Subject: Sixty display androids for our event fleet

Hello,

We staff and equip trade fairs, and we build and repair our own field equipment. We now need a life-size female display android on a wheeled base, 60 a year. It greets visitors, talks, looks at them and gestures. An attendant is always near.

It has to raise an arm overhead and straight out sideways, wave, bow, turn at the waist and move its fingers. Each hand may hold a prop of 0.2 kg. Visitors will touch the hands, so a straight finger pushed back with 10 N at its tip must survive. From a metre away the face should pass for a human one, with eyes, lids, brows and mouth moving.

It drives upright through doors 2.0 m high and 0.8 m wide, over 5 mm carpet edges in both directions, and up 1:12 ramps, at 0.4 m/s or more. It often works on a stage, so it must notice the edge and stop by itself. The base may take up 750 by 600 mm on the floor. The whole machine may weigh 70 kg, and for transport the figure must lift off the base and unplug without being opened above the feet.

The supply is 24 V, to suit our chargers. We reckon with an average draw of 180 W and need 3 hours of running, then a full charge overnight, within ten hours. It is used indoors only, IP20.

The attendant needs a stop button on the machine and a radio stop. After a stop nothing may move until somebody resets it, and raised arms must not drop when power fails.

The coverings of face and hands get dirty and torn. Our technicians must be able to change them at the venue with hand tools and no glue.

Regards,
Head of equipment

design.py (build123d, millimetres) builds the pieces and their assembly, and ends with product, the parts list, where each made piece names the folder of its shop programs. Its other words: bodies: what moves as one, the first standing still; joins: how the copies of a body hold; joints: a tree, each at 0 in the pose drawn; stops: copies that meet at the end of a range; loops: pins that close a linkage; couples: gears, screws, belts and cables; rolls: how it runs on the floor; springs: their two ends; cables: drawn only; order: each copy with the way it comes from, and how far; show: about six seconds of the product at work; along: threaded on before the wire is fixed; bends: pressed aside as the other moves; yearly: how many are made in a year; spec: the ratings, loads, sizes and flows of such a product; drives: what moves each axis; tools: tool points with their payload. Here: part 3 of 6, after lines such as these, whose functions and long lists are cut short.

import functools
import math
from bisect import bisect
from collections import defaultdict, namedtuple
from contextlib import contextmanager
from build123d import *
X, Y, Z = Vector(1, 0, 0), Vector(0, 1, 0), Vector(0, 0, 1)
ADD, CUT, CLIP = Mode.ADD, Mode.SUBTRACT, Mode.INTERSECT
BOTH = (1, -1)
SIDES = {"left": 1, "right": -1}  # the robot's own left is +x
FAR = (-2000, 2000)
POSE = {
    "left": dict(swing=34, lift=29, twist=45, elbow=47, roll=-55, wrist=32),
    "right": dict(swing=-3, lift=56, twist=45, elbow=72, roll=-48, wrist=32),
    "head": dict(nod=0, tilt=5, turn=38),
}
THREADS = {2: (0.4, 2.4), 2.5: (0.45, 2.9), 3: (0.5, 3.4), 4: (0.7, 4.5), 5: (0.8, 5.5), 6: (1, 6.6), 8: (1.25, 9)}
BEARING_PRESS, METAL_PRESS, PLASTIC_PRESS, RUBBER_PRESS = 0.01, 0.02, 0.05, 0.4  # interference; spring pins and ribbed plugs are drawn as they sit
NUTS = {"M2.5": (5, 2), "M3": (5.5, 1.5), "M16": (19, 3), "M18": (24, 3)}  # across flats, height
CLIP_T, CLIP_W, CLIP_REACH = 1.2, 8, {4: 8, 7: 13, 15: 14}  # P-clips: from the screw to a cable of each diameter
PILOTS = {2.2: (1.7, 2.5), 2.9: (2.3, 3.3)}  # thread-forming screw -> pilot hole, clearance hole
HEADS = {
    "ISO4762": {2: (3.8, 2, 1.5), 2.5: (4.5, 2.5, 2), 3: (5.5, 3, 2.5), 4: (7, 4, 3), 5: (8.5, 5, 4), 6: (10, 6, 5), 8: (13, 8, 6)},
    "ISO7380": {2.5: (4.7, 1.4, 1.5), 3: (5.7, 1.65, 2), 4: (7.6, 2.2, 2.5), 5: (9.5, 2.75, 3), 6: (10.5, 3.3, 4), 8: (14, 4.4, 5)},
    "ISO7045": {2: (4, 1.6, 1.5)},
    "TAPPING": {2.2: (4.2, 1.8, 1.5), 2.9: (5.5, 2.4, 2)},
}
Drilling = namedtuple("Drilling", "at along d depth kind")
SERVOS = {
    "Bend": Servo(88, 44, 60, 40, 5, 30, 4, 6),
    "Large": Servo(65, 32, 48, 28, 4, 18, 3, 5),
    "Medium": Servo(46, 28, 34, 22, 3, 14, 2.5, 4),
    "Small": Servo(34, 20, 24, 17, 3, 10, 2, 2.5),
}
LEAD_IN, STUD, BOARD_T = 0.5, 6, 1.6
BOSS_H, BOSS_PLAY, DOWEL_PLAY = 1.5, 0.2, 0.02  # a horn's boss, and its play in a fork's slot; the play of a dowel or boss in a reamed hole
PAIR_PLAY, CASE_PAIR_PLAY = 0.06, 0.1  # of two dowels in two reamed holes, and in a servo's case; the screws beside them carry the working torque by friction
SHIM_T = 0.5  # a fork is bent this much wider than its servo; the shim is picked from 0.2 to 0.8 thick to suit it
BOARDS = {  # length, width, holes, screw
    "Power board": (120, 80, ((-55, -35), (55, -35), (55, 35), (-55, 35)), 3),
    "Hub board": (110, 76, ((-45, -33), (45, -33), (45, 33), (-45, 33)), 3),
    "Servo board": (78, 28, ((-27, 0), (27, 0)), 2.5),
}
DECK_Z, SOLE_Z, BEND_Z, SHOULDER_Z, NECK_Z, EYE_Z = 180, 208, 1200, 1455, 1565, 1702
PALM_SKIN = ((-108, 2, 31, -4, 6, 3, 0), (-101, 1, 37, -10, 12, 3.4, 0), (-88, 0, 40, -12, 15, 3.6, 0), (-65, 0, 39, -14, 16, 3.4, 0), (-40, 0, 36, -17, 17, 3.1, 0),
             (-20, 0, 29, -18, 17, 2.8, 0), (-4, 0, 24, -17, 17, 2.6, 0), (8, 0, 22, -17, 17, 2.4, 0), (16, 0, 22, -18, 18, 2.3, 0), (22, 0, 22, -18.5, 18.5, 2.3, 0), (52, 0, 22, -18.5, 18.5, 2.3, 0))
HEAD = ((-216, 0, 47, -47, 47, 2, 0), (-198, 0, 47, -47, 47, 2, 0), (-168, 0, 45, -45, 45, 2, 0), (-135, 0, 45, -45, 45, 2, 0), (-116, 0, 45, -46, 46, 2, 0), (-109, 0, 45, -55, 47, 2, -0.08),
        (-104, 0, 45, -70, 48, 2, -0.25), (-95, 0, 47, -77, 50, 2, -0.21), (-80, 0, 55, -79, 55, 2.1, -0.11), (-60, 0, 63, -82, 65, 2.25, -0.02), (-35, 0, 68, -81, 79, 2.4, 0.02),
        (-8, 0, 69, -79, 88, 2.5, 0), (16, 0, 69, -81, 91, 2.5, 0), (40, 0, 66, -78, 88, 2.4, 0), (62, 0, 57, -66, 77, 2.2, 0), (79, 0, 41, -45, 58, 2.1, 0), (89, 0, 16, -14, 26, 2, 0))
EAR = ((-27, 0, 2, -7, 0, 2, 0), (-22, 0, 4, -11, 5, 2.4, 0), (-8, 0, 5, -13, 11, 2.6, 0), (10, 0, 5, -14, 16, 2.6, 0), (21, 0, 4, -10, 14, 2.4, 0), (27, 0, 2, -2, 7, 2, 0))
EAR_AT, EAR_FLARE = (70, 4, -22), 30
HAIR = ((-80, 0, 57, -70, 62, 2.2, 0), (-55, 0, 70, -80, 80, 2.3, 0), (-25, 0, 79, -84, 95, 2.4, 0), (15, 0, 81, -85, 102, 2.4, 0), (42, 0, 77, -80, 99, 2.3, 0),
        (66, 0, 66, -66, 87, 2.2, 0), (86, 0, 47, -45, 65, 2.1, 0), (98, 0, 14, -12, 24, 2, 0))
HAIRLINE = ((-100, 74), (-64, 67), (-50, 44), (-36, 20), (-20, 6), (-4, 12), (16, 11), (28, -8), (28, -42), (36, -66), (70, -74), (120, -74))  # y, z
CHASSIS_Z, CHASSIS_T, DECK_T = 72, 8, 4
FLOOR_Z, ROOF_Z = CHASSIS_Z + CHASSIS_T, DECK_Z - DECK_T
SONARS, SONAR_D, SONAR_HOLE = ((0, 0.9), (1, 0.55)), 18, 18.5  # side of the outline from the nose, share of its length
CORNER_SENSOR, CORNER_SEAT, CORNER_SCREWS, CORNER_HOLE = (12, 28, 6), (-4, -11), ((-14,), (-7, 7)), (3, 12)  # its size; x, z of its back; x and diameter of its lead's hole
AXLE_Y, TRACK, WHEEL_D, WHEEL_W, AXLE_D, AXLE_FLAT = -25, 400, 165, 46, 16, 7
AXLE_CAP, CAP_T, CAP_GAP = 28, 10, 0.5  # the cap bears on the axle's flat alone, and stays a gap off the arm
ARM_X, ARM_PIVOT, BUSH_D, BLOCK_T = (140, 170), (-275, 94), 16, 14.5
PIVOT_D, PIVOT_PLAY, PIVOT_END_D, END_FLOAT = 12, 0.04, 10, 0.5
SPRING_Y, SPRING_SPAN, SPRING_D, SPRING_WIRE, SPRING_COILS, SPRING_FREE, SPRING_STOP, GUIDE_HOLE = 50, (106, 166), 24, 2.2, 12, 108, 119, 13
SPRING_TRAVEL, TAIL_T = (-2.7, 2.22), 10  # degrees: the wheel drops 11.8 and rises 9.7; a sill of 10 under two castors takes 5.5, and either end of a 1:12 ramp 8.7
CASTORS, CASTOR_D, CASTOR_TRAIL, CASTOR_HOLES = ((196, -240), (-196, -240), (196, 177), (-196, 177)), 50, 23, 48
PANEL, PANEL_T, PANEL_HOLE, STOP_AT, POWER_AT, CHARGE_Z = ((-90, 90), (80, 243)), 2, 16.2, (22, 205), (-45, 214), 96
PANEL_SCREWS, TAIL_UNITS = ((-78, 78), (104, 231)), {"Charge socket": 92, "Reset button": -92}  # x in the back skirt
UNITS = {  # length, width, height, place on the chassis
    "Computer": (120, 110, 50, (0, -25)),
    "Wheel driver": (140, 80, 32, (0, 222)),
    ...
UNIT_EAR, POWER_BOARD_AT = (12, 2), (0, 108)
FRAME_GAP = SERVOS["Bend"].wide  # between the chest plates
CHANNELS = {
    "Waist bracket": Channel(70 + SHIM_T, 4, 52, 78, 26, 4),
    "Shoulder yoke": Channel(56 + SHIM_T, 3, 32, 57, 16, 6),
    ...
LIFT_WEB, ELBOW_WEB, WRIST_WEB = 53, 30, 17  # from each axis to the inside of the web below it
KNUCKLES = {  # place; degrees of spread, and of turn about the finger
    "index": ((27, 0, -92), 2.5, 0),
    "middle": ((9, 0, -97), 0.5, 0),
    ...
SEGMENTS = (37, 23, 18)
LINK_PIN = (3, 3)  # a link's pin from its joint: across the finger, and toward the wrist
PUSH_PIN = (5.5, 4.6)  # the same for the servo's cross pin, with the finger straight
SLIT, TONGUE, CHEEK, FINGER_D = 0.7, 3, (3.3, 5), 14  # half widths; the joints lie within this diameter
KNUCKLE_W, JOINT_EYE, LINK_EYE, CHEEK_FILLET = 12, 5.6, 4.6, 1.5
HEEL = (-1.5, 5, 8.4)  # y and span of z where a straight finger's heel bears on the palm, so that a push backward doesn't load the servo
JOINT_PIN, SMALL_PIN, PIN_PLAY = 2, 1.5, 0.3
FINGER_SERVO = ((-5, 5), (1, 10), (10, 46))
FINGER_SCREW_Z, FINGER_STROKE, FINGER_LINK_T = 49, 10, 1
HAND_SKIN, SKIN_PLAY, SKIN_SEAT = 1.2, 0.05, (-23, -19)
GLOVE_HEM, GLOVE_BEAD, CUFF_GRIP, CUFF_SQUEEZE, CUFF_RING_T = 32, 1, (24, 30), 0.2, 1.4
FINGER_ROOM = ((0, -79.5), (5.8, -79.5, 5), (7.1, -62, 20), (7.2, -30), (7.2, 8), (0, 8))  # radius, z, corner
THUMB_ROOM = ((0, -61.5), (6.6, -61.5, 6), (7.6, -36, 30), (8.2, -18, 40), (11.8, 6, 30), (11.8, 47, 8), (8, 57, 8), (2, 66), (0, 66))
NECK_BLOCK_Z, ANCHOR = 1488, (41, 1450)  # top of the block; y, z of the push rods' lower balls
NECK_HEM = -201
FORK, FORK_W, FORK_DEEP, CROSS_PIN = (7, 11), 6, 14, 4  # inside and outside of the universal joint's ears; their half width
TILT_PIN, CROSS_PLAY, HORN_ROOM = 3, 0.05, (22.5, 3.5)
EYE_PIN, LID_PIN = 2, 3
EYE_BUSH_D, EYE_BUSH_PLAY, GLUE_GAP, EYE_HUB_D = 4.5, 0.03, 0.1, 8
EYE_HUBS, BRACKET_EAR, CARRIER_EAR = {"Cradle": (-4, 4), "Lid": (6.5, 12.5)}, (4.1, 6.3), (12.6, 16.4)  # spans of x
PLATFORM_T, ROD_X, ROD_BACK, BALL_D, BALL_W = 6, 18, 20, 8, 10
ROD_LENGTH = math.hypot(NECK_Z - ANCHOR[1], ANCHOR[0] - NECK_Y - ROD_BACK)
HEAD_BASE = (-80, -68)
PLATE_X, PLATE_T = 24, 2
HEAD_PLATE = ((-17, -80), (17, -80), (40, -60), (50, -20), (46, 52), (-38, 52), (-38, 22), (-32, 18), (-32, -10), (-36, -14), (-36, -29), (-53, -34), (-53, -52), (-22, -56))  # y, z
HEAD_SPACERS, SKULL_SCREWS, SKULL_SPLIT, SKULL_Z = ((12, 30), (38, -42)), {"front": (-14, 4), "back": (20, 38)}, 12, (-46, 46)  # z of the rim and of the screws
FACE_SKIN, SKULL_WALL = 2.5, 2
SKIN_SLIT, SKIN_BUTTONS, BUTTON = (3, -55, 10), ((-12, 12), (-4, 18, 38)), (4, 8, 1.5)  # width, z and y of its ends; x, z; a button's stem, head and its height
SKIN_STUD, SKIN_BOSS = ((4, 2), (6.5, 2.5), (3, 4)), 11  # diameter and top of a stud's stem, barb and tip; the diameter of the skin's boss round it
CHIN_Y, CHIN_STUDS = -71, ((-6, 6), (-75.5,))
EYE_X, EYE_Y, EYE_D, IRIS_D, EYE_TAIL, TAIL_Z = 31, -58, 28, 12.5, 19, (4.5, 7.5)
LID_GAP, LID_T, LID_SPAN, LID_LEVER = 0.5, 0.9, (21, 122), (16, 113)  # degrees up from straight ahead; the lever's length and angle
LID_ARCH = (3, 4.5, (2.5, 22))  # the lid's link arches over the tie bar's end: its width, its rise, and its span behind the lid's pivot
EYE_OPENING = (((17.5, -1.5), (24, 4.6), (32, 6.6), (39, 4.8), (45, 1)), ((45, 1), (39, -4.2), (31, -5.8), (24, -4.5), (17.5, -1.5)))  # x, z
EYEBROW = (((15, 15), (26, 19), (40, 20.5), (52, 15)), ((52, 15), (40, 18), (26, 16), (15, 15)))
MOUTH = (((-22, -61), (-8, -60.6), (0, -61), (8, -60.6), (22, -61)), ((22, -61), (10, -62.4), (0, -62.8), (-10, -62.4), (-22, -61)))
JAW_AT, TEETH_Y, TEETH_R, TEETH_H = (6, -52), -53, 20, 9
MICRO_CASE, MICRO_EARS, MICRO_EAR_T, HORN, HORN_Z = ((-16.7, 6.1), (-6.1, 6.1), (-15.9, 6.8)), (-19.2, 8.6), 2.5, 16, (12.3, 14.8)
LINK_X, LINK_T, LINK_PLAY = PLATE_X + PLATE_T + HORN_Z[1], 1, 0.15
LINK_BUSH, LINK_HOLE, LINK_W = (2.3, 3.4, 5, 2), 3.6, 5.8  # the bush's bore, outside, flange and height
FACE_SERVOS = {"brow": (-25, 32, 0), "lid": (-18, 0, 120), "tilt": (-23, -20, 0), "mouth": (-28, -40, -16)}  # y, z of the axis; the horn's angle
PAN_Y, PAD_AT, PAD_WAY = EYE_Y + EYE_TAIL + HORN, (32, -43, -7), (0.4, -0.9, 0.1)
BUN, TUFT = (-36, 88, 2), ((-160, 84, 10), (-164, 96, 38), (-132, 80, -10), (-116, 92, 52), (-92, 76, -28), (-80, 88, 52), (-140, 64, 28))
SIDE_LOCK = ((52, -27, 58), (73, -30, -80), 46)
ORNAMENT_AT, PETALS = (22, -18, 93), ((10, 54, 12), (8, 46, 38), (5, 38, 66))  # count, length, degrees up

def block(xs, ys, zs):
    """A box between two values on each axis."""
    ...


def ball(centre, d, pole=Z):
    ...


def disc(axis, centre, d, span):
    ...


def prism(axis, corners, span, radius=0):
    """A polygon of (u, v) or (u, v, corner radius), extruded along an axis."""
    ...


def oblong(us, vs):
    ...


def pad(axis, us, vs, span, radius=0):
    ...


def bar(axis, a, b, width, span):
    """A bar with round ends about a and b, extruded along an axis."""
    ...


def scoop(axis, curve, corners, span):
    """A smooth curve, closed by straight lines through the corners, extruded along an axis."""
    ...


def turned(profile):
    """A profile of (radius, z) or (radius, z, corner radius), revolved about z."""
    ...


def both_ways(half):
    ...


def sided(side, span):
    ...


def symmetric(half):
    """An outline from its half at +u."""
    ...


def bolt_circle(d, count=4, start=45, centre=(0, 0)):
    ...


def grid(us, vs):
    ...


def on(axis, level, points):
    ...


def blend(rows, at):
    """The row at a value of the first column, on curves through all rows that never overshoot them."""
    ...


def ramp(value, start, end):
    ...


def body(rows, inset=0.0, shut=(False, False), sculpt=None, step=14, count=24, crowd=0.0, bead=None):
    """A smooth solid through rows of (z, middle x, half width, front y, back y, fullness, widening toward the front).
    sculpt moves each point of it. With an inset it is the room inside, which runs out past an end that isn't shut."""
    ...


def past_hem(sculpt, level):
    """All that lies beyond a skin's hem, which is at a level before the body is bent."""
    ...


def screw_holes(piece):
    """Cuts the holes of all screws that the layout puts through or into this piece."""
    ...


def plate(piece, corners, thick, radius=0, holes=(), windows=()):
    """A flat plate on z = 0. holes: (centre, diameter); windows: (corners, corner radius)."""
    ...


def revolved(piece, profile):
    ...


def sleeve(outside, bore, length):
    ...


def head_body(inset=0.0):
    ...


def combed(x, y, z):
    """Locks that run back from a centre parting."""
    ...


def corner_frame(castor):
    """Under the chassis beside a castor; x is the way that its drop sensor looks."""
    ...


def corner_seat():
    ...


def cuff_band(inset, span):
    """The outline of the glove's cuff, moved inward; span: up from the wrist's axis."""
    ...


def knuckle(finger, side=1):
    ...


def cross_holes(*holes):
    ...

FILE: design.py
@functools.cache
def finger_carrier():
    """The bed of one finger servo, with the tongue that its finger hinges on."""
    xs, ys, zs = FINGER_SERVO
    with BuildPart() as carrier:
        add(pad("z", both_ways(xs[1] + 1.8), (-4.5, 5), (zs[0] - 1, FINGER_SCREW_Z + 4), 1.5))
        add(block(both_ways(xs[1] + 0.2), ys, (0, 60)), mode=CUT)
        add(prism("x", [(3.2, 10), (-4.5, 10), (-6.4, 1.6, 2), (-1.4, -3.2, 3), (3.2, -3.2, 3)], both_ways(TONGUE)))
        add(prism("x", [HEEL[:2], (HEEL[0], 15), (-4.4, 15), (-6, 9), (-6, HEEL[1], 1)], both_ways(KNUCKLE_W / 2)))
        add(block(both_ways(SLIT), (-9, 9), (-9, 6)), mode=CUT)
        cross_holes(((0, 0), JOINT_PIN + PIN_PLAY), ((-LINK_PIN[0], LINK_PIN[1]), SMALL_PIN))
    return carrier.part


@functools.cache
def make_palm_left():
    top = -WRIST_WEB - CHANNELS["Wrist yoke"].sheet
    with BuildPart() as palm:
        add(pad("z", both_ways(13), both_ways(8), (top - 9, top), 3))
        add(prism("y", [(-13, top - 2), (-27, -33), (-30, -70), (29, -79), (27, -40), (20, top - 2)], (-4, 0.5), 3))
        add(prism("y", [(12, -26), (20, -26), (33, -62), (24, -62)], (-11.3, -3), 2))  # web to the thumb
        add([knuckle(finger) * finger_carrier() for finger in KNUCKLES])
        add(palm_body(HAND_SKIN + SKIN_PLAY).intersect(block(FAR, FAR, SKIN_SEAT)))  # this collar fills out the heel of the hand
        add(pad("z", both_ways(11), (9.5, 13), (SKIN_SEAT[0] - 1, top), 1.5), mode=CUT)  # for the servos' leads
        add(knuckle("thumb") * block(both_ways(FINGER_SERVO[0][1] + 0.2), (1, 30), (9, 60)), mode=CUT)
        screw_holes("Palm left")
    return palm.part


def make_finger_servo_case():
    xs, ys, zs = FINGER_SERVO
    with BuildPart() as case:
        add(pad("z", xs, ys, zs, 1.5))
        add(pad("y", both_ways(3.5), (zs[1] - 2, FINGER_SCREW_Z + 3), (ys[0], ys[0] + 2), 1))
        add(disc("z", (0, PUSH_PIN[0]), 3.1, (0, 20)), mode=CUT)
        add(pad("z", both_ways(2.55), (PUSH_PIN[0] - 2.55, PUSH_PIN[0] + 2.55), (28.4 - FINGER_STROKE, 34.4)), mode=CUT)  # the nut's way
        screw_holes("Finger servo case")
    return case.part


def make_finger_servo_rod():
    y, z = PUSH_PIN
    with BuildPart() as pusher:
        add(disc("x", PUSH_PIN, 3.6, both_ways(TONGUE)))
        add(disc("z", (0, y), 3, (z, 30)))
        add(pad("z", both_ways(2.5), (y - 2.5, y + 2.5), (28, 34)))
        cross_holes((PUSH_PIN, SMALL_PIN))
    return pusher.part

def make_first_segment():
    long, (across, up), r = SEGMENTS[0], LINK_PIN, FINGER_D / 2
    fork = lambda share: (share * PUSH_PIN[0], share * PUSH_PIN[1])
    span, root, (flank, _, top) = both_ways(CHEEK[1]), both_ways(KNUCKLE_W / 2), HEEL
    with BuildPart() as segment:
        add(prism("x", [(-r - 0.5, 10 - long), (r + 0.5, 10 - long), (r + 0.5, 4), (-3, 1.5, 2), (-r - 0.5, -10.5)], root))
        add(prism("x", [(r + 0.5, 10 - long), (1.8, 4.5 - long, 2), (1.8, -long), (-2, -long), (-5, up - long), (-r - 0.5, 10 - long)], span))
        add([disc("x", (0, -long), JOINT_EYE, span), bar("x", (0, -long), (-across, up - long), LINK_EYE, span)])
        add(disc("z", (0, 0), FINGER_D, FAR), mode=CLIP)
        add([bar("x", (0, 0), fork(1.03), 4.4, root), prism("x", [(flank, 0), fork(1), (4.5, 6.4), (1.5, top, 2), (flank, top, 0.3)], root)])
        add([pad("y", both_ways(CHEEK[0]), zs, FAR, CHEEK_FILLET) for zs in ((-9, 20), (-50, 9.5 - long))], mode=CUT)
        add(block(both_ways(SLIT), (-4, 10), FAR), mode=CUT)
        add(bar("x", fork(0.72), fork(1.03), SMALL_PIN + PIN_PLAY, root), mode=CUT)
        cross_holes(((0, 0), JOINT_PIN), ((0, -long), JOINT_PIN), ((-across, up - long), SMALL_PIN))
    return segment.part


def finger_tip(d, start, end):
    return turned([(0, -start), (d / 2, -start), (d / 2 - 1, -end, d / 2 - 1.5), (0, -end)])


def make_second_segment(thumb=False):
    long, span, d = SEGMENTS[1], both_ways(TONGUE), 13
    far = [(5, -10), (-5, -10)] if thumb else [(5.5, 7.5 - long), (1.9, 4.6 - long, 1.5), (1.9, -long), (-2.6, -long), (-5.5, 7.5 - long)]
    with BuildPart() as segment:
        add(prism("x", [(-5.5, -8.5), (-1.6, -4.8, 1.5), (-1.6, 0), (5.2, LINK_PIN[1]), (5.5, -8.5), *far], span))  # notched for its neighbours' link pins
        add(bar("x", (0, 0), LINK_PIN, LINK_EYE, span))
        add([disc("x", (0, z), JOINT_EYE, span) for z in ((0,) if thumb else (0, -long))])
        if thumb:
            add(finger_tip(d, 8.5, long))
            add(block(both_ways(SLIT), FAR, (-7, 10)), mode=CUT)
        else:
            add(disc("z", (0, 0), d, (7.5 - long, -8.5)))
            add([block(both_ways(SLIT), (-10, 3.8), FAR), block(both_ways(SLIT), FAR, (-8, 10)), block(both_ways(SLIT), FAR, (-40, 7.5 - long))], mode=CUT)
            cross_holes(((0, -long), JOINT_PIN + PIN_PLAY))
        cross_holes(((0, 0), JOINT_PIN + PIN_PLAY), (LINK_PIN, SMALL_PIN))
    return segment.part


def make_third_segment():
    span, r = both_ways(CHEEK[1]), FINGER_D / 2
    with BuildPart() as segment:
        add(prism("x", [(-2.6, 0), (5.2, LINK_PIN[1]), (5.2, -6), (-4.5, -6)], span))
        add([disc("x", (0, 0), JOINT_EYE, span), bar("x", (0, 0), LINK_PIN, LINK_EYE, span)])
        add(turned([(0, -6), (6, -6), (r, 0), (r, 10), (0, 10)]), mode=CLIP)
        add(finger_tip(12, 6, SEGMENTS[2]))
        add(pad("y", both_ways(CHEEK[0]), (-6.5, 10), FAR, CHEEK_FILLET), mode=CUT)
        cross_holes(((0, 0), JOINT_PIN), (LINK_PIN, SMALL_PIN))
    return segment.part


def make_finger_link(segment):
    ends = [(-LINK_PIN[0], LINK_PIN[1]), (LINK_PIN[0], LINK_PIN[1] - SEGMENTS[segment])]
    with BuildPart() as link:
        add(bar("z", *ends, 2, (0, FINGER_LINK_T)))
        add([disc("z", end, 3.8, (0, FINGER_LINK_T)) for end in ends])
        with Locations(*ends):
            Hole((SMALL_PIN + PIN_PLAY) / 2)
    return link.part


def bent_wrist(x, y, z):
    """The cuff stays in line with the forearm."""
    return Vector(x, y, z).rotate(Axis.X, POSE["left"]["wrist"] * ramp(z, -24, 12))


def palm_body(inset):
    return body(PALM_SKIN, inset, (True, False), bent_wrist, step=7, count=32)


@functools.cache
def hand_body(outer):
    """The left hand's outside, or the room in its skin."""
    more = HAND_SKIN * outer
    with BuildPart() as hand:
        add(palm_body(HAND_SKIN - more))
        if outer:
            add(Rot(POSE["left"]["wrist"], 0, 0) * cuff_band(-GLOVE_BEAD, (CUFF_GRIP[1] + 0.1, GLOVE_HEM + 2)))
        for finger in KNUCKLES:
            room = THUMB_ROOM if finger == "thumb" else FINGER_ROOM
            ends = {room[0][1]: -more, room[-1][1]: more}
            add(knuckle(finger) * Rot(0, 0, 90) * turned([(r and r + more, z + ends.get(z, 0), *(c + more for c in corner)) for r, z, *corner in room]))
    return hand.part


@functools.cache
def make_hand_skin_left():
    with BuildPart() as skin:
        add(hand_body(True))
        add(hand_body(False), mode=CUT)
        add(past_hem(bent_wrist, GLOVE_HEM), mode=CUT)
    return skin.part


# ---------------------------------------------------------------- Neck


def make_neck_block():
    with BuildPart() as spacer:
        add(pad("z", both_ways(22), both_ways(FRAME_GAP / 2), (-20, 0), 2))
        screw_holes("Neck block")
    return spacer.part


def make_neck_post():
    side = [(FORK[1], NECK_BLOCK_Z - NECK_Z), (FORK[1], 5.5), (FORK[0], 5.5), (FORK[0], -FORK_DEEP, 3.5)]
    with BuildPart() as post:
        add(prism("y", symmetric(side), both_ways(FORK_W)))
        add(disc("x", (0, 0), CROSS_PIN - METAL_PRESS, FAR), mode=CUT)
        screw_holes("Neck post")
    return post.part


def make_neck_cross():
    half = both_ways(FORK[0] - 0.1)
    with BuildPart() as cross:
        add(pad("z", half, half, both_ways(4.5), 1.5))
        add(disc("x", (0, 0), CROSS_PIN + CROSS_PLAY, FAR), mode=CUT)
        add(disc("y", (0, 0), TILT_PIN + CROSS_PLAY, FAR), mode=CUT)
    return cross.part


def make_neck_platform():
    lug = ROD_X - BALL_W / 2
    with BuildPart() as platform:
        add(pad("z", both_ways(16), (-16, 34), (FORK_DEEP, FORK_DEEP + PLATFORM_T), 4))
        add(pad("z", both_ways(FORK_W), sided(-1, FORK), (-5, FORK_DEEP), 1))
        add(prism("z", symmetric([(FORK_W, FORK[0], 1), (FORK_W, ROD_BACK - 4.5, 4.5), (lug, ROD_BACK - 4.5, 1), (lug, ROD_BACK + 4.5, 1)]), (-5, FORK_DEEP)))
        add(disc("z", (0, 0), HORN_ROOM[0], (FORK_DEEP + PLATFORM_T - HORN_ROOM[1], 30)), mode=CUT)
        add(disc("y", (0, 0), TILT_PIN - METAL_PRESS, (-20, 13)), mode=CUT)
        screw_holes("Neck platform")
    return platform.part


def make_neck_anchor():
    with BuildPart() as anchor:
        add(pad("z", both_ways(ROD_X - BALL_W / 2), (0, 20), both_ways(6), 1))
        screw_holes("Neck anchor")
    return anchor.part


def rod_eye(z):
    return disc("x", (0, z), BALL_D + 4, both_ways(2))


def make_neck_servo_case():
    with BuildPart() as case:
        add([rod_eye(0), turned([(0, 5), (2, 5), (2, 12), (8, 12, 1), (8, 82, 1), (0, 82)])])
        add([ball((0, 0, 0), BALL_D + 0.1, X), disc("z", (0, 0), 4.1, (45, 90))], mode=CUT)
    return case.part


def make_neck_servo_rod():
    with BuildPart() as pusher:
        add([rod_eye(ROD_LENGTH), disc("z", (0, 0), 3.9, (60, ROD_LENGTH - 5))])
        add(ball((0, 0, ROD_LENGTH), BALL_D + 0.1, X), mode=CUT)
    return pusher.part


def make_neck_servo_ball():
    with BuildPart() as pivot:
        Sphere(BALL_D / 2)
        Cylinder(2.4, BALL_W)
        Hole(1.55)
    return pivot.part


# ---------------------------------------------------------------- Head


def ahead(length, angle, start=(0, 0)):
    """y, z of the point that lies at an angle up from straight ahead."""
    return start[0] - length * math.cos(math.radians(angle)), start[1] + length * math.sin(math.radians(angle))


def make_head_base():
    with BuildPart() as base:
        add(pad("z", both_ways(PLATE_X), both_ways(16), HEAD_BASE, 2))
        screw_holes("Head base")
    return base.part


def micro_window(y, z):
    return oblong((y - MICRO_CASE[0][1] - 0.25, y - MICRO_CASE[0][0] + 0.25), (z - 6.35, z + 6.35))


def make_head_plate_left():
    windows = [(micro_window(y, z), 0.3) for y, z, _ in FACE_SERVOS.values()]
    return plate("Head plate left", HEAD_PLATE, PLATE_T, 3, [(JAW_AT, SERVOS["Small"].horn + 1)], windows)


def make_head_plate_right():
    windows = [(micro_window(y, z), 0.3) for name, (y, z, _) in FACE_SERVOS.items() if name != "tilt"]
    return plate("Head plate right", HEAD_PLATE, PLATE_T, 3, windows=windows)


def make_head_spacer():
    return revolved("Head spacer", oblong((0, 3), (0, 2 * PLATE_X)))


def make_micro_servo_case():
    xs, ys, zs = MICRO_CASE
    with BuildPart() as case:
        add(pad("z", xs, ys, zs, 0.6))
        add(pad("z", (MICRO_EARS[0] - 2.25, MICRO_EARS[1] + 2.25), ys, (0, MICRO_EAR_T), 1))
        add([disc("z", (0, 0), 11.6, (zs[1], zs[1] + 4)), disc("z", (-6.6, 0), 5.6, (zs[1], zs[1] + 4))])
        add(disc("z", (0, 0), 4.9, (zs[1], 20)), mode=CUT)
        screw_holes("Micro servo case")
    return case.part


def make_micro_servo_horn():
    with BuildPart() as horn:
        add([disc("z", (0, 0), 4.8, (MICRO_CASE[2][1] + 0.1, HORN_Z[1])), disc("z", (0, 0), 7, (11, HORN_Z[1])), bar("z", (0, 0), (HORN, 0), 5, HORN_Z)])
        screw_holes("Micro servo horn")
    return horn.part


def make_eye_bracket():
    with BuildPart() as bracket:
        add(block(both_ways(PLATE_X), (-53, -42), (-51, -35)))
        add(disc("z", (0, TEETH_Y), 2 * TEETH_R, (-51, -47)).cut(block(FAR, (-45, 0), FAR)))
        add(prism("x", [(EYE_Y - 3, -12), (EYE_Y + 3, -12), (-50, -36), (-50, -48), (EYE_Y - 3, -48)], both_ways(14)))
        add([bar("x", (EYE_Y, 0), (EYE_Y, -14), 6, sided(s, BRACKET_EAR)) for s in BOTH])
        add(disc("x", (EYE_Y, 0), LID_PIN + GLUE_GAP, FAR), mode=CUT)
        screw_holes("Eye bracket")
    return bracket.part


def make_lid_carrier():
    ear = [(EYE_Y - 6, -11.9), (EYE_Y + 3.5, -11.9), (EYE_Y + 3.5, 3.5, 3.5), (EYE_Y - 3.5, 3.5, 3.5)]
    with BuildPart() as carrier:
        add(pad("y", both_ways(CARRIER_EAR[1]), (-23, -9), (EYE_Y - 6, EYE_Y - 3), 1))
        add([prism("x", ear, sided(s, CARRIER_EAR)) for s in BOTH])
        add(disc("x", (EYE_Y, 0), LID_PIN + GLUE_GAP, FAR), mode=CUT)
        screw_holes("Lid carrier")
    return carrier.part


def make_eye_cradle():
    beam, deck = (EYE_Y + EYE_TAIL - 2.5, EYE_Y + EYE_TAIL + 2.5), TAIL_Z[1] - HORN_Z[1]
    with BuildPart() as cradle:
        add(block((-EYE_X - 3, LINK_X), beam, both_ways(2.5)))
        add([bar("z", (s * EYE_X, EYE_Y), (s * EYE_X, beam[0]), 5.5, both_ways(2)) for s in BOTH])
        add([bar("x", (EYE_Y, 0), (beam[0], 0), 7, EYE_HUBS["Cradle"]), disc("x", (EYE_Y, 0), EYE_HUB_D, EYE_HUBS["Cradle"])])
        add([block(both_ways(9), (beam[0], beam[1] + 2), (deck - 7.5, 0)), block(both_ways(9), (beam[0], PAN_Y + 23), (deck - 7.5, deck))])
        add(prism("z", [(x, y) for y, x in micro_window(PAN_Y, 0)], (-30, 0)), mode=CUT)
        add([disc("x", (EYE_Y, 0), EYE_BUSH_D + GLUE_GAP, EYE_HUBS["Cradle"]), *(disc("z", (s * EYE_X, EYE_Y), EYE_PIN + PIN_PLAY, both_ways(4)) for s in BOTH)], mode=CUT)
        screw_holes("Eye cradle")
    return cradle.part


def make_eye_bush(hub):
    return sleeve(EYE_BUSH_D, LID_PIN + EYE_BUSH_PLAY, EYE_HUBS[hub][1] - EYE_HUBS[hub][0])


def iris_cap():
    return block(both_ways(20), (-20, -math.sqrt(EYE_D**2 - IRIS_D**2) / 2), both_ways(20))


def make_eyeball():
    with BuildPart() as eye:
        Sphere(EYE_D / 2)
        add([bar("z", (0, 8), (0, EYE_TAIL), 5.5, TAIL_Z), disc("z", (0, EYE_TAIL), 5, (2.9, TAIL_Z[0]))])
        add([iris_cap(), prism("z", [(0, -5.5, 3.2), (20, 20), (-20, 20)], both_ways(2.2)), disc("z", (0, 0), EYE_PIN, (-20, 8))], mode=CUT)
        screw_holes("Eyeball")
    return eye.part


def make_iris():
    with BuildPart() as iris:
        Sphere(EYE_D / 2)
        add(iris_cap(), mode=CLIP)
    return iris.part


@functools.cache
def make_eyelid_left():
    inside, centre = EYE_D + 2 * LID_GAP, (EYE_X, 0, 0)
    with BuildPart() as lid:
        add(ball(centre, inside + 2 * LID_T, X))
        add(prism("x", [(0, 0), *(ahead(30, a) for a in (LID_SPAN[0], 70, LID_SPAN[1]))], (EYE_X - 12.5, EYE_X + 12.5)), mode=CLIP)
        add([bar("x", (0, 0), ahead(7, 95), EYE_HUB_D, EYE_HUBS["Lid"]), disc("x", ahead(7.4, 95), 4.6, (8, 20.5))])
        add([bar("x", ahead(12, LID_LEVER[1] - 8), ahead(*LID_LEVER), 5.5, (LINK_X - 3.5, LINK_X)), disc("x", ahead(*LID_LEVER), 5, (LINK_X - 5, LINK_X - 3))])
        add([ball(centre, inside, X), disc("x", (0, 0), EYE_BUSH_D + GLUE_GAP, EYE_HUBS["Lid"])], mode=CUT)
        screw_holes("Eyelid left")
    return lid.part


def link_ends(name):
    """y, z of a face link's two pivots: on the horn, and on what it moves."""
    y, z, angle = FACE_SERVOS[name.lower()]
    return ahead(HORN, angle, (y, z)), ahead(*(LID_LEVER if name == "Lid" else (EYE_TAIL, 180)), (EYE_Y, 0))


def make_face_link(name):
    near, far = link_ends(name)
    with BuildPart() as link:
        if name == "Lid":
            wide, rise, span = LID_ARCH
            course = [far, *((far[0] + back, far[1] + rise) for back in span), near]
            add([bar("z", a, b, wide, (0, LINK_T)) for a, b in zip(course, course[1:])])
            add([disc("z", end, LINK_W, (0, LINK_T)) for end in (near, far)])
        else:
            add(bar("z", near, far, LINK_W, (0, LINK_T)))
        with Locations(near, far):
            Hole(LINK_HOLE / 2)
    return link.part


def link_bush_profile():
    (_, outside, flange, high), neck = LINK_BUSH, LINK_T + 2 * LINK_PLAY
    return [(outside / 2, 0), (outside / 2, neck), (flange / 2, neck), (flange / 2, high)]


def make_link_bush():
    bore, *_, high = LINK_BUSH
    return revolved("Link bush", [(bore / 2, 0), *link_bush_profile(), (bore / 2, high)])


def make_tie_bar():
    with BuildPart() as tie:
        with BuildSketch():
            SlotCenterToCenter(2 * EYE_X, LINK_W)
            with Locations((0, 2.9)):  # the horn's bush runs in this slot
                SlotCenterToCenter(6.2, LINK_HOLE + 3, rotation=90)
                SlotCenterToCenter(6.2, LINK_HOLE, rotation=90, mode=CUT)
            with Locations((-EYE_X, 0), (EYE_X, 0)):
                Circle(LINK_HOLE / 2, mode=CUT)
        extrude(amount=LINK_T)
    return tie.part


def skin_stud():
    """A barbed stud with a coned lead-in. A thumb on the face presses the skin's socket over it."""
    (stem, neck), (barb, edge), (tip, top) = SKIN_STUD
    return turned([(0, -1), (stem / 2, -1), (stem / 2, neck), (barb / 2, neck), (barb / 2, edge), (tip / 2, top), (0, top)])


def pad_seat(side=1):
    """The foot of a face lever's stud; z points at the skin."""
    at, way = (Vector(side * x, y, z) for x, y, z in (PAD_AT, PAD_WAY))
    return Location(Plane(at, z_dir=way))


def lever_frame(kind):
    y, z, angle = FACE_SERVOS[kind]
    return Pos(0, y, z) * Rot(-angle, 0, 0)


def chin_seats():
    return [frame(p, -Y) for p in on("y", CHIN_Y, grid(*CHIN_STUDS))]


@functools.cache
def make_face_lever_left():
    """Carries the stud that moves a brow or a corner of the mouth."""
    (x, y, z), knee = PAD_AT, -26
    with BuildPart() as lever:
        add(prism("z", [(LINK_X, 5), (LINK_X, knee), (x - 2, y), (x + 2, y), (LINK_X + 3, knee - 2), (LINK_X + 3, 5)], both_ways(20)))
        add(prism("x", [(3.5, -3.5), (3.5, 3.5), (knee - 3, 3.5), (y - 2, z + 1), (y - 2, z - 2.5), (knee - 3, -3.5)], FAR, 1), mode=CLIP)
        add(pad_seat() * disc("z", (0, 0), SKIN_BOSS, (0, 5)), mode=CUT)
        add([pad_seat() * disc("z", (0, 0), SKIN_BOSS - 3, (-3, 0)), pad_seat() * skin_stud()])
        screw_holes("Face lever left")
    return lever.part


def make_jaw():
    outside, bend = PLATE_X + PLATE_T, (-14, -75)
    with BuildPart() as jaw:
        add(prism("z", symmetric([(13, CHIN_Y), (outside + 5.8, -54), (outside + 5.8, -42)]), (-80, -71), 3))
        add(pad("z", both_ways(13), (-62, -30), FAR, 8), mode=CUT)
        add([seat * skin_stud() for seat in chin_seats()])
        for s, seat in ((1, PLATE_X + SERVOS["Small"].proud), (-1, outside + 0.2)):
            span = sided(s, (outside + 2.4, outside + 5.8))
            add([bar("x", JAW_AT, bend, 8, span), bar("x", bend, (-47, -75.5), 8, span), disc("x", JAW_AT, 17, sided(s, (seat, outside + 5.8)))])
        add(disc("x", JAW_AT, 4 + PIN_PLAY, (-40, 0)), mode=CUT)
        small = SERVOS["Small"]
        add(bar("x", JAW_AT, (JAW_AT[0] + 20, JAW_AT[1]), small.boss + PIN_PLAY, (0, PLATE_X + small.proud + BOSS_H + PIN_PLAY)), mode=CUT)  # leads the horn's boss in
        screw_holes("Jaw")
    return jaw.part


def make_jaw_pivot():
    return revolved("Jaw pivot", [(0, -4), (1.5, -4), (1.5, 0), (2, 0), (2, 6), (3.5, 6), (3.5, 9, 0.4), (0, 9)])


def make_teeth():
    with BuildPart() as teeth:
        add(turned([(TEETH_R - 5, 0), (TEETH_R - 1, 0), (TEETH_R - 0.5, TEETH_H, 0.6), (TEETH_R - 2.5, TEETH_H, 0.6)]))
        add(block(FAR, (-2, 40), FAR), mode=CUT)
        add([disc("z", p, 1.6, (2, 20)) for p in bolt_circle(2 * TEETH_R - 1, 20, 0)[11:]], mode=CUT)
    return teeth.part


@functools.cache
def skull_shell():
    bosses = [disc("x", (y, SKULL_Z[1]), 10, sided(s, (PLATE_X + PLATE_T, 80))) for ys in SKULL_SCREWS.values() for y in ys for s in BOTH]
    with BuildPart() as skull:
        add(head_body(FACE_SKIN + 0.1))
        add(head_body(FACE_SKIN + SKULL_WALL).cut(*bosses), mode=CUT)
        add(block(FAR, FAR, (-300, SKULL_Z[0])), mode=CUT)
        add(prism("y", symmetric([(49, -17), (49, 39), (22, 39), (20, 17)]), (-100, -35), 5), mode=CUT)  # for the eyes and the brows' levers
    return skull.part


def button_seats():
    return [frame((x, blend(HEAD, z)[3], z), Y) for x, z in grid(*SKIN_BUTTONS)]


def make_skull(half):
    with BuildPart() as skull:
        add(skull_shell())
        add(block(FAR, (-200, SKULL_SPLIT - 0.1) if half == "front" else (SKULL_SPLIT + 0.1, 200), FAR), mode=CLIP)
        if half == "back":
            stem, head, high = BUTTON
            button = turned([(0, -FACE_SKIN - 1.5), (stem / 2, -FACE_SKIN - 1.5), (stem / 2, 1), (head / 2, 1), (head / 2, 1 + high, 1), (0, 1 + high)])
            add([seat * button for seat in button_seats()])
        screw_holes(f"Skull {half}")
    return skull.part


def almond(curves, side=1, span=(-110, EYE_Y)):
    """Two curves of (x, z) that meet at their ends, extruded along y."""
    wire = Wire([Edge.make_spline([Vector(side * x, span[0], z) for x, z in curve]) for curve in curves])
    return Solid.extrude(Face(wire), Y * (span[1] - span[0]))


def ear(side):
    shape = body(EAR, step=5, count=16).cut(ball((side * 11, -1, -3), 19, X), ball((side * 13.5, 3, 12), 21, X))
    return Pos(side * EAR_AT[0], *EAR_AT[1:]) * Rot(0, side * 6, -side * EAR_FLARE) * shape


def face_openings():
    wide, nape, crown = SKIN_SLIT
    slit = [block(both_ways(wide / 2), (crown, 120), (nape, 120)), disc("y", (0, nape), 2 * wide, (crown, 120)), disc("z", (0, crown), 2 * wide, (60, 120))]  # round ends stop a tear
    buttonholes = [disc("y", p, BUTTON[0], (60, 120)) for p in grid(*SKIN_BUTTONS)]
    return [almond(MOUTH), *(almond(EYE_OPENING, s) for s in BOTH), *slit, *buttonholes]


def eye_sockets():
    return [ball((s * EYE_X, EYE_Y, 0), EYE_D + 2 * (LID_GAP + LID_T + 0.3)) for s in BOTH]


@functools.cache
def face_room():
    """The room in the skin. Over each lever and the chin a boss stands in it, with a lipped socket for the stud."""
    seats = [lever_frame(kind) * pad_seat(s) for s, kind in grid(BOTH, ("brow", "mouth"))] + chin_seats()
    with BuildPart() as room:
        add(head_body(FACE_SKIN))
        add([seat * disc("z", (0, 0), SKIN_BOSS, (0.2, 12)) for seat in seats], mode=CUT)
        add([seat * skin_stud() for seat in seats])
        add(eye_sockets())
    return room.part


def make_face_skin():
    with BuildPart() as skin:
        add(head_body())
        add([ear(s) for s in BOTH])
        add(face_room(), mode=CUT)
        add(block(FAR, FAR, (-300, NECK_HEM)), mode=CUT)
        add(face_openings(), mode=CUT)
    return skin.part


@functools.cache
def make_eyebrow_left():
    with BuildPart() as brow:
        add(almond(EYEBROW, span=(-110, -40)))
        add(Pos(0, -0.7, 0) * head_body(), mode=CLIP)
        add(Pos(0, -0.05, 0) * head_body(), mode=CUT)
    return brow.part


def spindle(start, end, d):
    """A lock of hair or a petal."""
    start, end = Vector(start), Vector(end)
    long = (end - start).length
    return Plane(start, z_dir=end - start) * turned([(0, 0), (d / 5, 0), (d / 2, 0.5 * long, long / 2), (0.5, long), (0, long)])


def hair_body():
    return body(HAIR, sculpt=combed, step=6, count=64)


def make_wig():
    with BuildPart() as wig:
        add(hair_body())
        add(ball(BUN, 64))
        for tip in TUFT:
            add(spindle(Vector(BUN) + (Vector(tip) - Vector(BUN)).normalized() * 12, tip, 13))
        add(scoop("x", HAIRLINE, [(120, -200), (-100, -200)], both_ways(88)), mode=CUT)
        add(spindle(*SIDE_LOCK))
        add(head_body(-0.15), mode=CUT)
        add([seat * disc("z", (0, 0), BUTTON[1] + 1, (-4, BUTTON[2] + 1.3)) for seat in button_seats()], mode=CUT)  # its net lies over the skin's buttons
    return wig.part


def make_hair_ornament():
    seat = Plane(ORNAMENT_AT, z_dir=(0.35, -0.3, 1))
    with BuildPart() as flower:
        add(ball(ORNAMENT_AT, 30))
        for count, long, rise in PETALS:
            for k in range(count):
                way = X.rotate(Axis.Y, -rise).rotate(Axis.Z, 360 * k / count + rise)
                add(seat * spindle(way * 11, way * long, 12))
        add(hair_body(), mode=CUT)
    return flower.part


# ---------------------------------------------------------------- Layout: where each copy sits, what screws it, and the order

PIECES, PLACES, COPIES, BODIES, HOLES = {}, {}, defaultdict(list), defaultdict(list, base=[]), defaultdict(dict)
JOINS, JOINTS, DRIVES, LOOPS, COUPLES, STOPS, SPRINGS, BENDS, CABLES, TOOLS, ORDER = [], [], [], [], [], [], [], [], [], [], [[]]
SILVER, FLESH, BLACK, ANODISED, NYLON = "#c9cdca paint", "#f1d8c3 plastic", "black paint", "black anodised", "#e6e4de plastic"
BAR, SHEET, STEEL, STRONG, STAINLESS = "aluminium 6061-T6", "aluminium 5052-H32", "mild steel S235", "structural steel S355", "stainless steel 304"


def made(material, finish, *names):
    for name in names:
        PIECES[name] = {"folder": name.lower().replace(" ", "_"), "material": material, "finish": finish}


def bought(sold_as, material, finish, grams):
    """grams: each piece of the unit with its mass."""
    for name, mass in grams.items():
        PIECES[name] = {"bought": sold_as, "material": material, "finish": finish, "grams": mass}


def standard(sold_as, *names):
    for name in names:
        PIECES[name] = {"bought": sold_as}


def frame(origin=(0, 0, 0), z=Z, x=X):
    return Location(Plane(origin, x, z))


def join(kind, one, *others):
    JOINS.extend([one, other, kind] for other in others)


def drive(joint, by, rated, peak, speed, **more):
    DRIVES.append({"joint": joint.body, "by": list(by), "rated": rated, "peak": peak, "speed": speed, **more})


def placed(piece, shape):
    return [PLACES[copy] * shape for copy in COPIES[piece]]

class Site:
    """A frame on one of the robot's bodies. All points and ways are given in it."""

    def __init__(self, body, place=Location()):
        self.body, self.place = body, place

    def __mul__(self, shift):
        return Site(self.body, self.place * shift)

    def point(self, p=(0, 0, 0)):
        return (self.place * Pos(Vector(p))).position

    def way(self, v):
        return (self.point(v) - self.point()).normalized()

    def via(self, *points):
        return [[self.body, self.point(p)] for p in points]

    def put(self, piece, way=None, travel=40, at=Location(), also=False):
        """Adds a copy, which comes from way; also: in one step with the copy before."""
        copy = f"{piece}-{len(COPIES[piece]) + 1}"
        COPIES[piece].append(copy)
        BODIES[self.body].append(copy)
        PLACES[copy] = self.place * at
        if also:
            ORDER[-1][-1]["put"].append(copy)
        else:
            ORDER[-1].append({"put": [copy], **({"from": self.way(way), "travel": travel} if way is not None else {})})
        return copy

    def path(self, *moves):
        """Gives the last step several straight moves, from its place outward."""
        ORDER[-1][-1] = {"put": ORDER[-1][-1]["put"], "path": [self.way(move) * move.length for move in moves]}

    @contextmanager
    def group(self, name, way, travel=60):
        """What is put inside is built aside, and then comes from way."""
        ORDER.append([])
        yield
        steps = ORDER.pop()
        ORDER[-1] += [{"group": name, "steps": steps}, {"put": ["@" + name], "from": self.way(way), "travel": travel}]

    def joint(self, name, at, axis, span=None, pose=0, kind="hinge", **more):
        limits = {"range": [v - pose for v in span]} if span else {}
        JOINTS.append({"name": name, "type": kind, "on": self.body, "moves": name, "at": self.point(at), "axis": self.way(axis), **limits, **more})
        return Site(name, self.place * Pos(Vector(at)) * Location((0, 0, 0), tuple(axis), pose))

    def loop(self, other, at, axis=X, **more):
        LOOPS.append({"between": [self.body, other.body], "at": self.point(at), "axis": self.way(axis), **more})

    def drill(self, copy, at, along, d, depth, kind):
        own = Site(None, PLACES[copy].inverse() * self.place)
        hole, holes = Drilling(own.point(at), own.way(along), d, depth, kind), HOLES[copy.rpartition("-")[0]]
        key = (*(round(v + 0.013, 1) for v in (*hole.at, *hole.along)), d)
        if key not in holes or holes[key].depth < depth:
            holes[key] = hole

    def screws(self, name, heads, way, through, into, sink=0, depth=None):
        """Screws whose heads bear at these points and face way. through: each copy passed, with its thickness."""
        kind, size = name.split()
        d, length = map(float, size.lstrip("M").split("x"))
        standard(name, f"Screw {name}")
        copies = []
        for k, head in enumerate(map(Vector, heads)):
            copies.append(self.put(f"Screw {name}", way, length + sink + 1, Location(Plane(head, z_dir=way)), also=k > 0))
            if sink:
                self.drill(next(iter(through)), head + way * sink, -way, math.ceil(2 * HEADS[kind][d][0] + 1) / 2, sink, "sink")
            grip = 0
            for copy, thick in through.items():
                if copy:
                    self.drill(copy, head - way * grip, -way, (PILOTS if kind == "TAPPING" else THREADS)[d][1], thick, "clear")
                grip += thick
            target = into[k] if isinstance(into, list) else into
            if target and kind == "TAPPING":
                self.drill(target, head - way * grip, -way, PILOTS[d][0], depth or length - grip + 1, "pilot")
            elif target:
                self.drill(target, head - way * grip, -way, d, depth or length - grip + 2 * THREADS[d][0], "thread")
        return copies

    def standoffs(self, d, length, feet, way, into):
        piece, stud = f"Standoff M{d:g}x{length}", {"male": True, "d": d, "pitch": THREADS[d][0], "from": [0, 0, 0], "to": [0, 0, -STUD]}
        bought(f"male-female hexagon standoff M{d:g} x {length} + {STUD}, brass", "brass", "brass", {piece: round(0.02 * d * d * length, 1)})
        PIECES[piece]["threads"] = [stud]
        for foot in feet:
            self.drill(into, foot, -way, d, STUD + 2 * THREADS[d][0], "thread")
        return [self.put(piece, way, STUD + 1, Location(Plane(foot, z_dir=way)), also=k > 0) for k, foot in enumerate(feet)]

    def put_clip(self, d, way=Z, travel=8):
        piece = f"Cable clip {d}"
        bought(f"nylon P-clip for a cable of {d} mm", "PA6", "black plastic", {piece: 0.5})
        return self.put(piece, way, travel, Pos(-CLIP_REACH[d], 0, 0))

    def clip(self, d, into, copy=None):
        """A P-clip, screwed to the plane z = 0, that grips a cable along the y axis."""
        self.screws("ISO7380 M3x6", [(-CLIP_REACH[d], 0, 2 * CLIP_T)], Z, {copy or self.put_clip(d): 2 * CLIP_T}, into)

    def dowels(self, d, length, ends, way, tight_in, seat):
        """Dowels that stand from these points toward way, and come from there. seat: the span along them that is pressed into a copy."""
        for end in ends:
            self.drill(tight_in, end + way * seat[1], -way, d - METAL_PRESS, seat[1] - seat[0], "fit")
            pin(self, d, length, end + way * (length / 2), tight_in, way)

    def dowel_holes(self, d, mouths, along, depth, copy, pair_play=PAIR_PLAY):
        """The reamed holes that slide onto dowels."""
        for mouth in mouths:
            self.drill(copy, mouth, along, d + (pair_play if len(mouths) > 1 else DOWEL_PLAY), depth, "fit")

    def shim(self, fork, at):
        """Fills the gap between a fork's +x leg and its servo; it slides in from the fork's mouth. at: a point of the servo's middle plane."""
        piece, own = fork.rpartition("-")[0], Site(self.body, PLACES[fork])
        _, aside, high = Site(None, PLACES[fork].inverse() * self.place).point(at)
        way = Y if piece == "Wrist yoke" else Z  # the cuff ring stands before the wrist's mouth
        return own.put(f"{piece} shim", way, CHANNELS[piece].wide + 5, frame((CHANNELS[piece].inside / 2 - SHIM_T / 2, aside, high), X, way.cross(X))), own.way(X)

    def board(self, piece, lift, into):
        """A circuit board on standoffs over the plane z = 0."""
        _, _, holes, d = BOARDS[piece]
        posts = self.standoffs(d, lift, on("z", 0, holes), Z, into)
        self.put(piece, Z, 20, Pos(0, 0, lift))
        self.screws(f"ISO7380 M{d:g}x6", on("z", lift + BOARD_T, holes), Z, {None: BOARD_T}, posts)

    def servo(self, size, at, turning, way, travel=40):
        """A flat servo: its case on this body, its output on the other."""
        return self.put(f"{size} servo case", way, travel, at), turning.put(f"{size} servo output", at=at, also=True)


def pin(site, d, length, centre, tight_in, way=X, held="press"):
    """A pin, centred on a point and fast in one copy: a dowel, or a spring pin where it is pressed into a printed hole."""
    size = f"{d:g}x{length:g}"
    if held == "press" and PIECES[tight_in.rpartition("-")[0]]["material"] in ("PA12", "resin"):
        piece = f"Spring pin {size}"
        bought(f"light-duty coiled spring pin ISO 8751 {size}", "spring steel", "steel", {piece: round(0.004 * d * d * length, 2)})
    else:
        piece = f"Pin {size}"
        standard(f"ISO2338 {size}", piece)
    copy = site.put(piece, way, length + 1, Location(Plane(Vector(centre) - way * (length / 2), z_dir=way)))
    join(held, copy, tight_in)
    return copy


made("FR4", "green", *BOARDS)
standard("ISO4032 M2.5", "Nut M2.5")
standard("ISO4035 M3", "Nut M3")
for size, rating, grams in (
    ("Bend", "worm servo actuator 12 V, self-locking, 35 N m, 8 A stall", 760),
    ("Large", "bus servo 12 V, steel gears 300:1, 18 N m, 6 A stall", 230),
    ("Medium", "bus servo 12 V, steel gears 250:1, 6 N m, 3 A stall", 90),
    ("Small", "bus servo 12 V, steel gears 250:1, 1.5 N m, 1 A stall", 30),
):
    bought(f"{rating}, RS-485, 12-bit magnetic encoder", "aluminium", BLACK, {f"{size} servo case": 0.8 * grams, f"{size} servo output": 0.2 * grams})


made(BAR, "aluminium", "Swing arm", "Pivot block", "Spring post", "Deck post", "Cross member")
made("aluminium 6063-T6", "aluminium", "Rail")
made(SHEET, "#8b879f paint", "Deck")
made(SHEET, "white paint", "Service panel")
made("ABS", "#dfe5e2 plastic", "Base shell")
made(STEEL, BLACK, "Chassis plate", "Skirt front", "Skirt back", "Foot plate", "Axle cap", "Belly plate")
made(STEEL, "#474c54 paint", "Bumper front", "Bumper back")
made(STAINLESS, "stainless steel", "Battery strap")
made("alloy steel 42CrMo4", "blackened steel", "Pivot pin")  # from quenched and tempered bar
made("PA12", "#2c2d31 paint", "Fender", "Rail cap")
made("PA12", "#2c2d31 plastic", "Sensor holder", "Lidar tray")
made("spring steel", "blackened steel", "Wheel spring")
bought("brushless hub motor wheel 165 mm, 24 V 150 W, 7 N m rated, with encoder and power-off brake of 4.4 N m", "aluminium", "black rubber", {"Hub motor stator": 1500, "Hub motor wheel": 1600})
bought("plate castor with ball-race swivel, grey rubber wheel 50, 72 high, 40 kg", "zinc steel", "zinc steel", {"Castor plate": 86, "Castor fork": 93, "Castor wheel": 33})
PIECES["Castor wheel"].update(material="rubber", finish="grey rubber")
bought("sintered bronze bush 12 x 16 x 30", "bronze", "bronze", {"Pivot bush": 15})
bought("T-slot nut for profile, slot 8, M6, steel", "steel", "zinc steel", {"Slot nut": 13})
bought("cable grommet sleeve 22 x 18 x 40, EPDM", "rubber", "black rubber", {"Harness grommet": 6})
bought("ribbed tube plug 20 x 1.5", "LDPE", "#474c54 plastic", {"Tube plug": 2})
bought("lithium-ion battery pack 24 V 30 Ah, 40 A, with protection board, fuse and thermistor", "ABS", "#22252c plastic", {"Battery": 4900})
bought("self-adhesive EPDM foam strip 190 x 30 x 12", "foam", "black foam", {"Battery pad": 9})  # drawn squeezed to 8
bought("2D lidar 12 m, USB, 5 V 1.2 W", "PC", "black plastic", {"Lidar": 110})
bought("ultrasonic distance sensor M18 x 1, RS-485 looped through, 5 V 0.1 W", "ABS", "black plastic", {"Sonar": 10})
bought("infrared distance sensor M18 x 1, 20 to 300 mm, RS-485 looped through, 5 V 0.1 W", "ABS", "black plastic", {"Drop sensor": 14})
bought("time-of-flight distance sensor 28 x 12 x 6, 20 to 500 mm, RS-485, 5 V 0.1 W", "ABS", "black plastic", {"Corner sensor": 2})
bought("M12 cable plug and socket, 12 poles, keyed and shielded", "PA6", "black plastic", {"Signal coupling": 40})
bought("XT60 plug and socket in a screw-down holder, keyed, 30 A", "PA6", "yellow plastic", {"Power coupling": 12})
bought("fanless mini computer 24 V 25 W, with USB, CAN, two RS-485 ports and 24 V digital inputs and outputs", "aluminium", "#33363a paint", {"Computer": 750})
bought("dual hub motor driver 24 V 2 x 15 A, CAN, with two brake outputs", "aluminium", BLACK, {"Wheel driver": 430})
bought("DC-DC converter 24 V to 12 V 30 A, current-limited", "aluminium", "aluminium", {"Converter 12 V": 300})
bought("DC contactor, normally open, with an NC mirror contact, coil 24 V 2 W, 40 A", "PA6", "grey plastic", {"Contactor": 160})
bought("USB audio amplifier 5 V 2 x 3 W", "aluminium", BLACK, {"Amplifier": 70})
bought("radio stop receiver 24 V 0.5 W, relay output", "ABS", "grey plastic", {"Radio stop": 50})
bought("latching mushroom emergency stop switch for a 16 mm hole, two positive-opening NC contacts, 24 V 3 A", "PA6", "black plastic", {"Stop switch": 10, "Stop mushroom": 6})
PIECES["Stop mushroom"]["finish"] = "red plastic"
bought("latching push switch 16 mm, 24 V 5 A", "PA6", "black plastic", {"Power switch": 14})
bought("momentary push button 16 mm, normally open, 24 V 2 A", "PA6", "blue plastic", {"Reset button": 10})
bought("circular charging socket GX16, 2 poles, shrouded contacts, 7 A", "zinc", "chrome", {"Charge socket": 12})
for d, grams, pieces in ((16, 2.8, ("Stop switch", "Power switch", *TAIL_UNITS)), (SONAR_D, 6, ("Sonar", "Drop sensor"))):
    bought(f"panel nut M{d} x 1", "brass", "chrome", {f"Nut M{d}": grams})
    PIECES[f"Nut M{d}"]["threads"] = [{"male": False, "d": d, "pitch": 1, "from": [0, 0, 0], "to": [0, 0, NUTS[f"M{d}"][1]]}]
    for piece in pieces:
        PIECES[piece]["threads"] = [{"male": True, "d": d, "pitch": 1, "from": [0, 0, -0.5], "to": [0, 0, -16 if d == SONAR_D else -10]}]


def mount_unit(site, piece, into):
    unit = site.put(piece, Z)
    site.screws("ISO7380 M4x10", on("z", UNIT_EAR[1], grid(both_ways((UNITS[piece][0] + UNIT_EAR[0]) / 2), (0,))), Z, {unit: UNIT_EAR[1]}, into)


def mount_in_panel(site, *pieces):
    for k, piece in enumerate(pieces):
        site.put(piece, Z, also=k > 0)
    site.put("Nut M16", -Z, 30, Pos(0, 0, -PANEL_T - 3))


def lay_wheel(name, base, chassis):
    """A hub motor on a sprung swing arm; it comes out downward after two screws."""
    s, seat = SIDES[name], WHEEL_D / 2 - AXLE_FLAT - CAP_T
    x, block_x = s * sum(ARM_X) / 2, s * (ARM_X[0] - END_FLOAT / 2 - BLOCK_T)
    arm = Site(base.joint(f"{name} suspension", (x, *ARM_PIVOT), X, SPRING_TRAVEL).body)  # it drops into a dip, and rises over a sill
    wheel = Site(arm.joint(f"{name} wheel", (s * TRACK / 2, AXLE_Y, WHEEL_D / 2), X).body)
    with base.group(f"{name} swing arm", Z):
        lever = arm.put("Swing arm", at=Pos(x, 0, 0))
        join("press", lever, arm.put("Pivot bush", X * s, 35, frame((s * ARM_X[0], *ARM_PIVOT), X * s, Z)))
        pillow = base.put("Pivot block", X * -s, 20, Pos(block_x, *ARM_PIVOT))
        join("press", pillow, base.put("Pivot pin", X * s, 65, frame((s * (ARM_X[1] + END_FLOAT / 2), *ARM_PIVOT), X * -s, Z)))
    base.screws("ISO4762 M6x35", on("z", FLOOR_Z + 25, grid((block_x,), (ARM_PIVOT[0] - 15, ARM_PIVOT[0] + 15))), Z, {pillow: 25}, chassis)
    hub = frame((s * TRACK / 2, AXLE_Y, WHEEL_D / 2), X * -s, -Z)
    motor = arm.put("Hub motor stator", -Z, 120, hub), wheel.put("Hub motor wheel", at=hub, also=True)
    cap = arm.put("Axle cap", -Z, 20, Pos(x, AXLE_Y, seat))
    arm.screws("ISO7380 M6x20", on("z", seat, grid((x,), (AXLE_Y - 16, AXLE_Y + 16))), -Z, {cap: CAP_T, None: CAP_GAP}, lever)
    spring = base.put("Wheel spring", Z, 20, Pos(x, SPRING_Y, SPRING_SPAN[0]))
    post = base.put("Spring post", Z, 70, Pos(x, SPRING_Y, FLOOR_Z))
    base.screws("ISO7380 M5x20", [(x, SPRING_Y, CHASSIS_Z)], -Z, {chassis: CHASSIS_T}, post)
    SPRINGS.append({"copy": spring, "from": [arm.body, [x, SPRING_Y, SPRING_SPAN[0]]], "to": ["base", [x, SPRING_Y, SPRING_SPAN[1]]]})
    STOPS.extend({"joint": arm.body, "at": at, "between": [lever, stop]} for at, stop in zip(SPRING_TRAVEL, (chassis, post)))
    drive(wheel, motor, 7, 16, 278, brake=True)  # the peak is that of the driver's 15 A; 278 degrees a second are 0.4 m/s
    return [wheel.body, motor[1]]


def lay_castor(number, base, chassis):
    top = base * frame((*CASTORS[number - 1], CHASSIS_Z), Z, -Y)
    fork = top.joint(f"castor {number}", (0, 0, -6), Z) * Pos(0, 0, 6)
    wheel = fork.joint(f"castor wheel {number}", (-CASTOR_TRAIL, 0, CASTOR_D / 2 - CHASSIS_Z), Y)
    fixed = top.put("Castor plate", -Z)
    fork.put("Castor fork", also=True)
    tyre = wheel.put("Castor wheel", at=frame(z=Y), also=True)
    top.screws("ISO7380 M6x10", on("z", -2, grid(*[both_ways(CASTOR_HOLES / 2)] * 2)), -Z, {fixed: 2}, chassis)
    corner = base * corner_frame(CASTORS[number - 1])
    with corner.group(f"corner sensor {number}", -Z, 30):
        holder, seat = corner.put("Sensor holder"), corner * corner_seat()
        ears = on("z", UNIT_EAR[1], grid((0,), both_ways(CORNER_SENSOR[1] / 2 - 3.5)))
        seat.screws("TAPPING 2.2x6.5", ears, Z, {seat.put("Corner sensor", Z, 10): UNIT_EAR[1]}, holder)
    corner.screws("ISO7380 M3x10", on("z", -3, grid(*CORNER_SCREWS)), -Z, {holder: 3}, chassis)
    return [wheel.body, tyre]
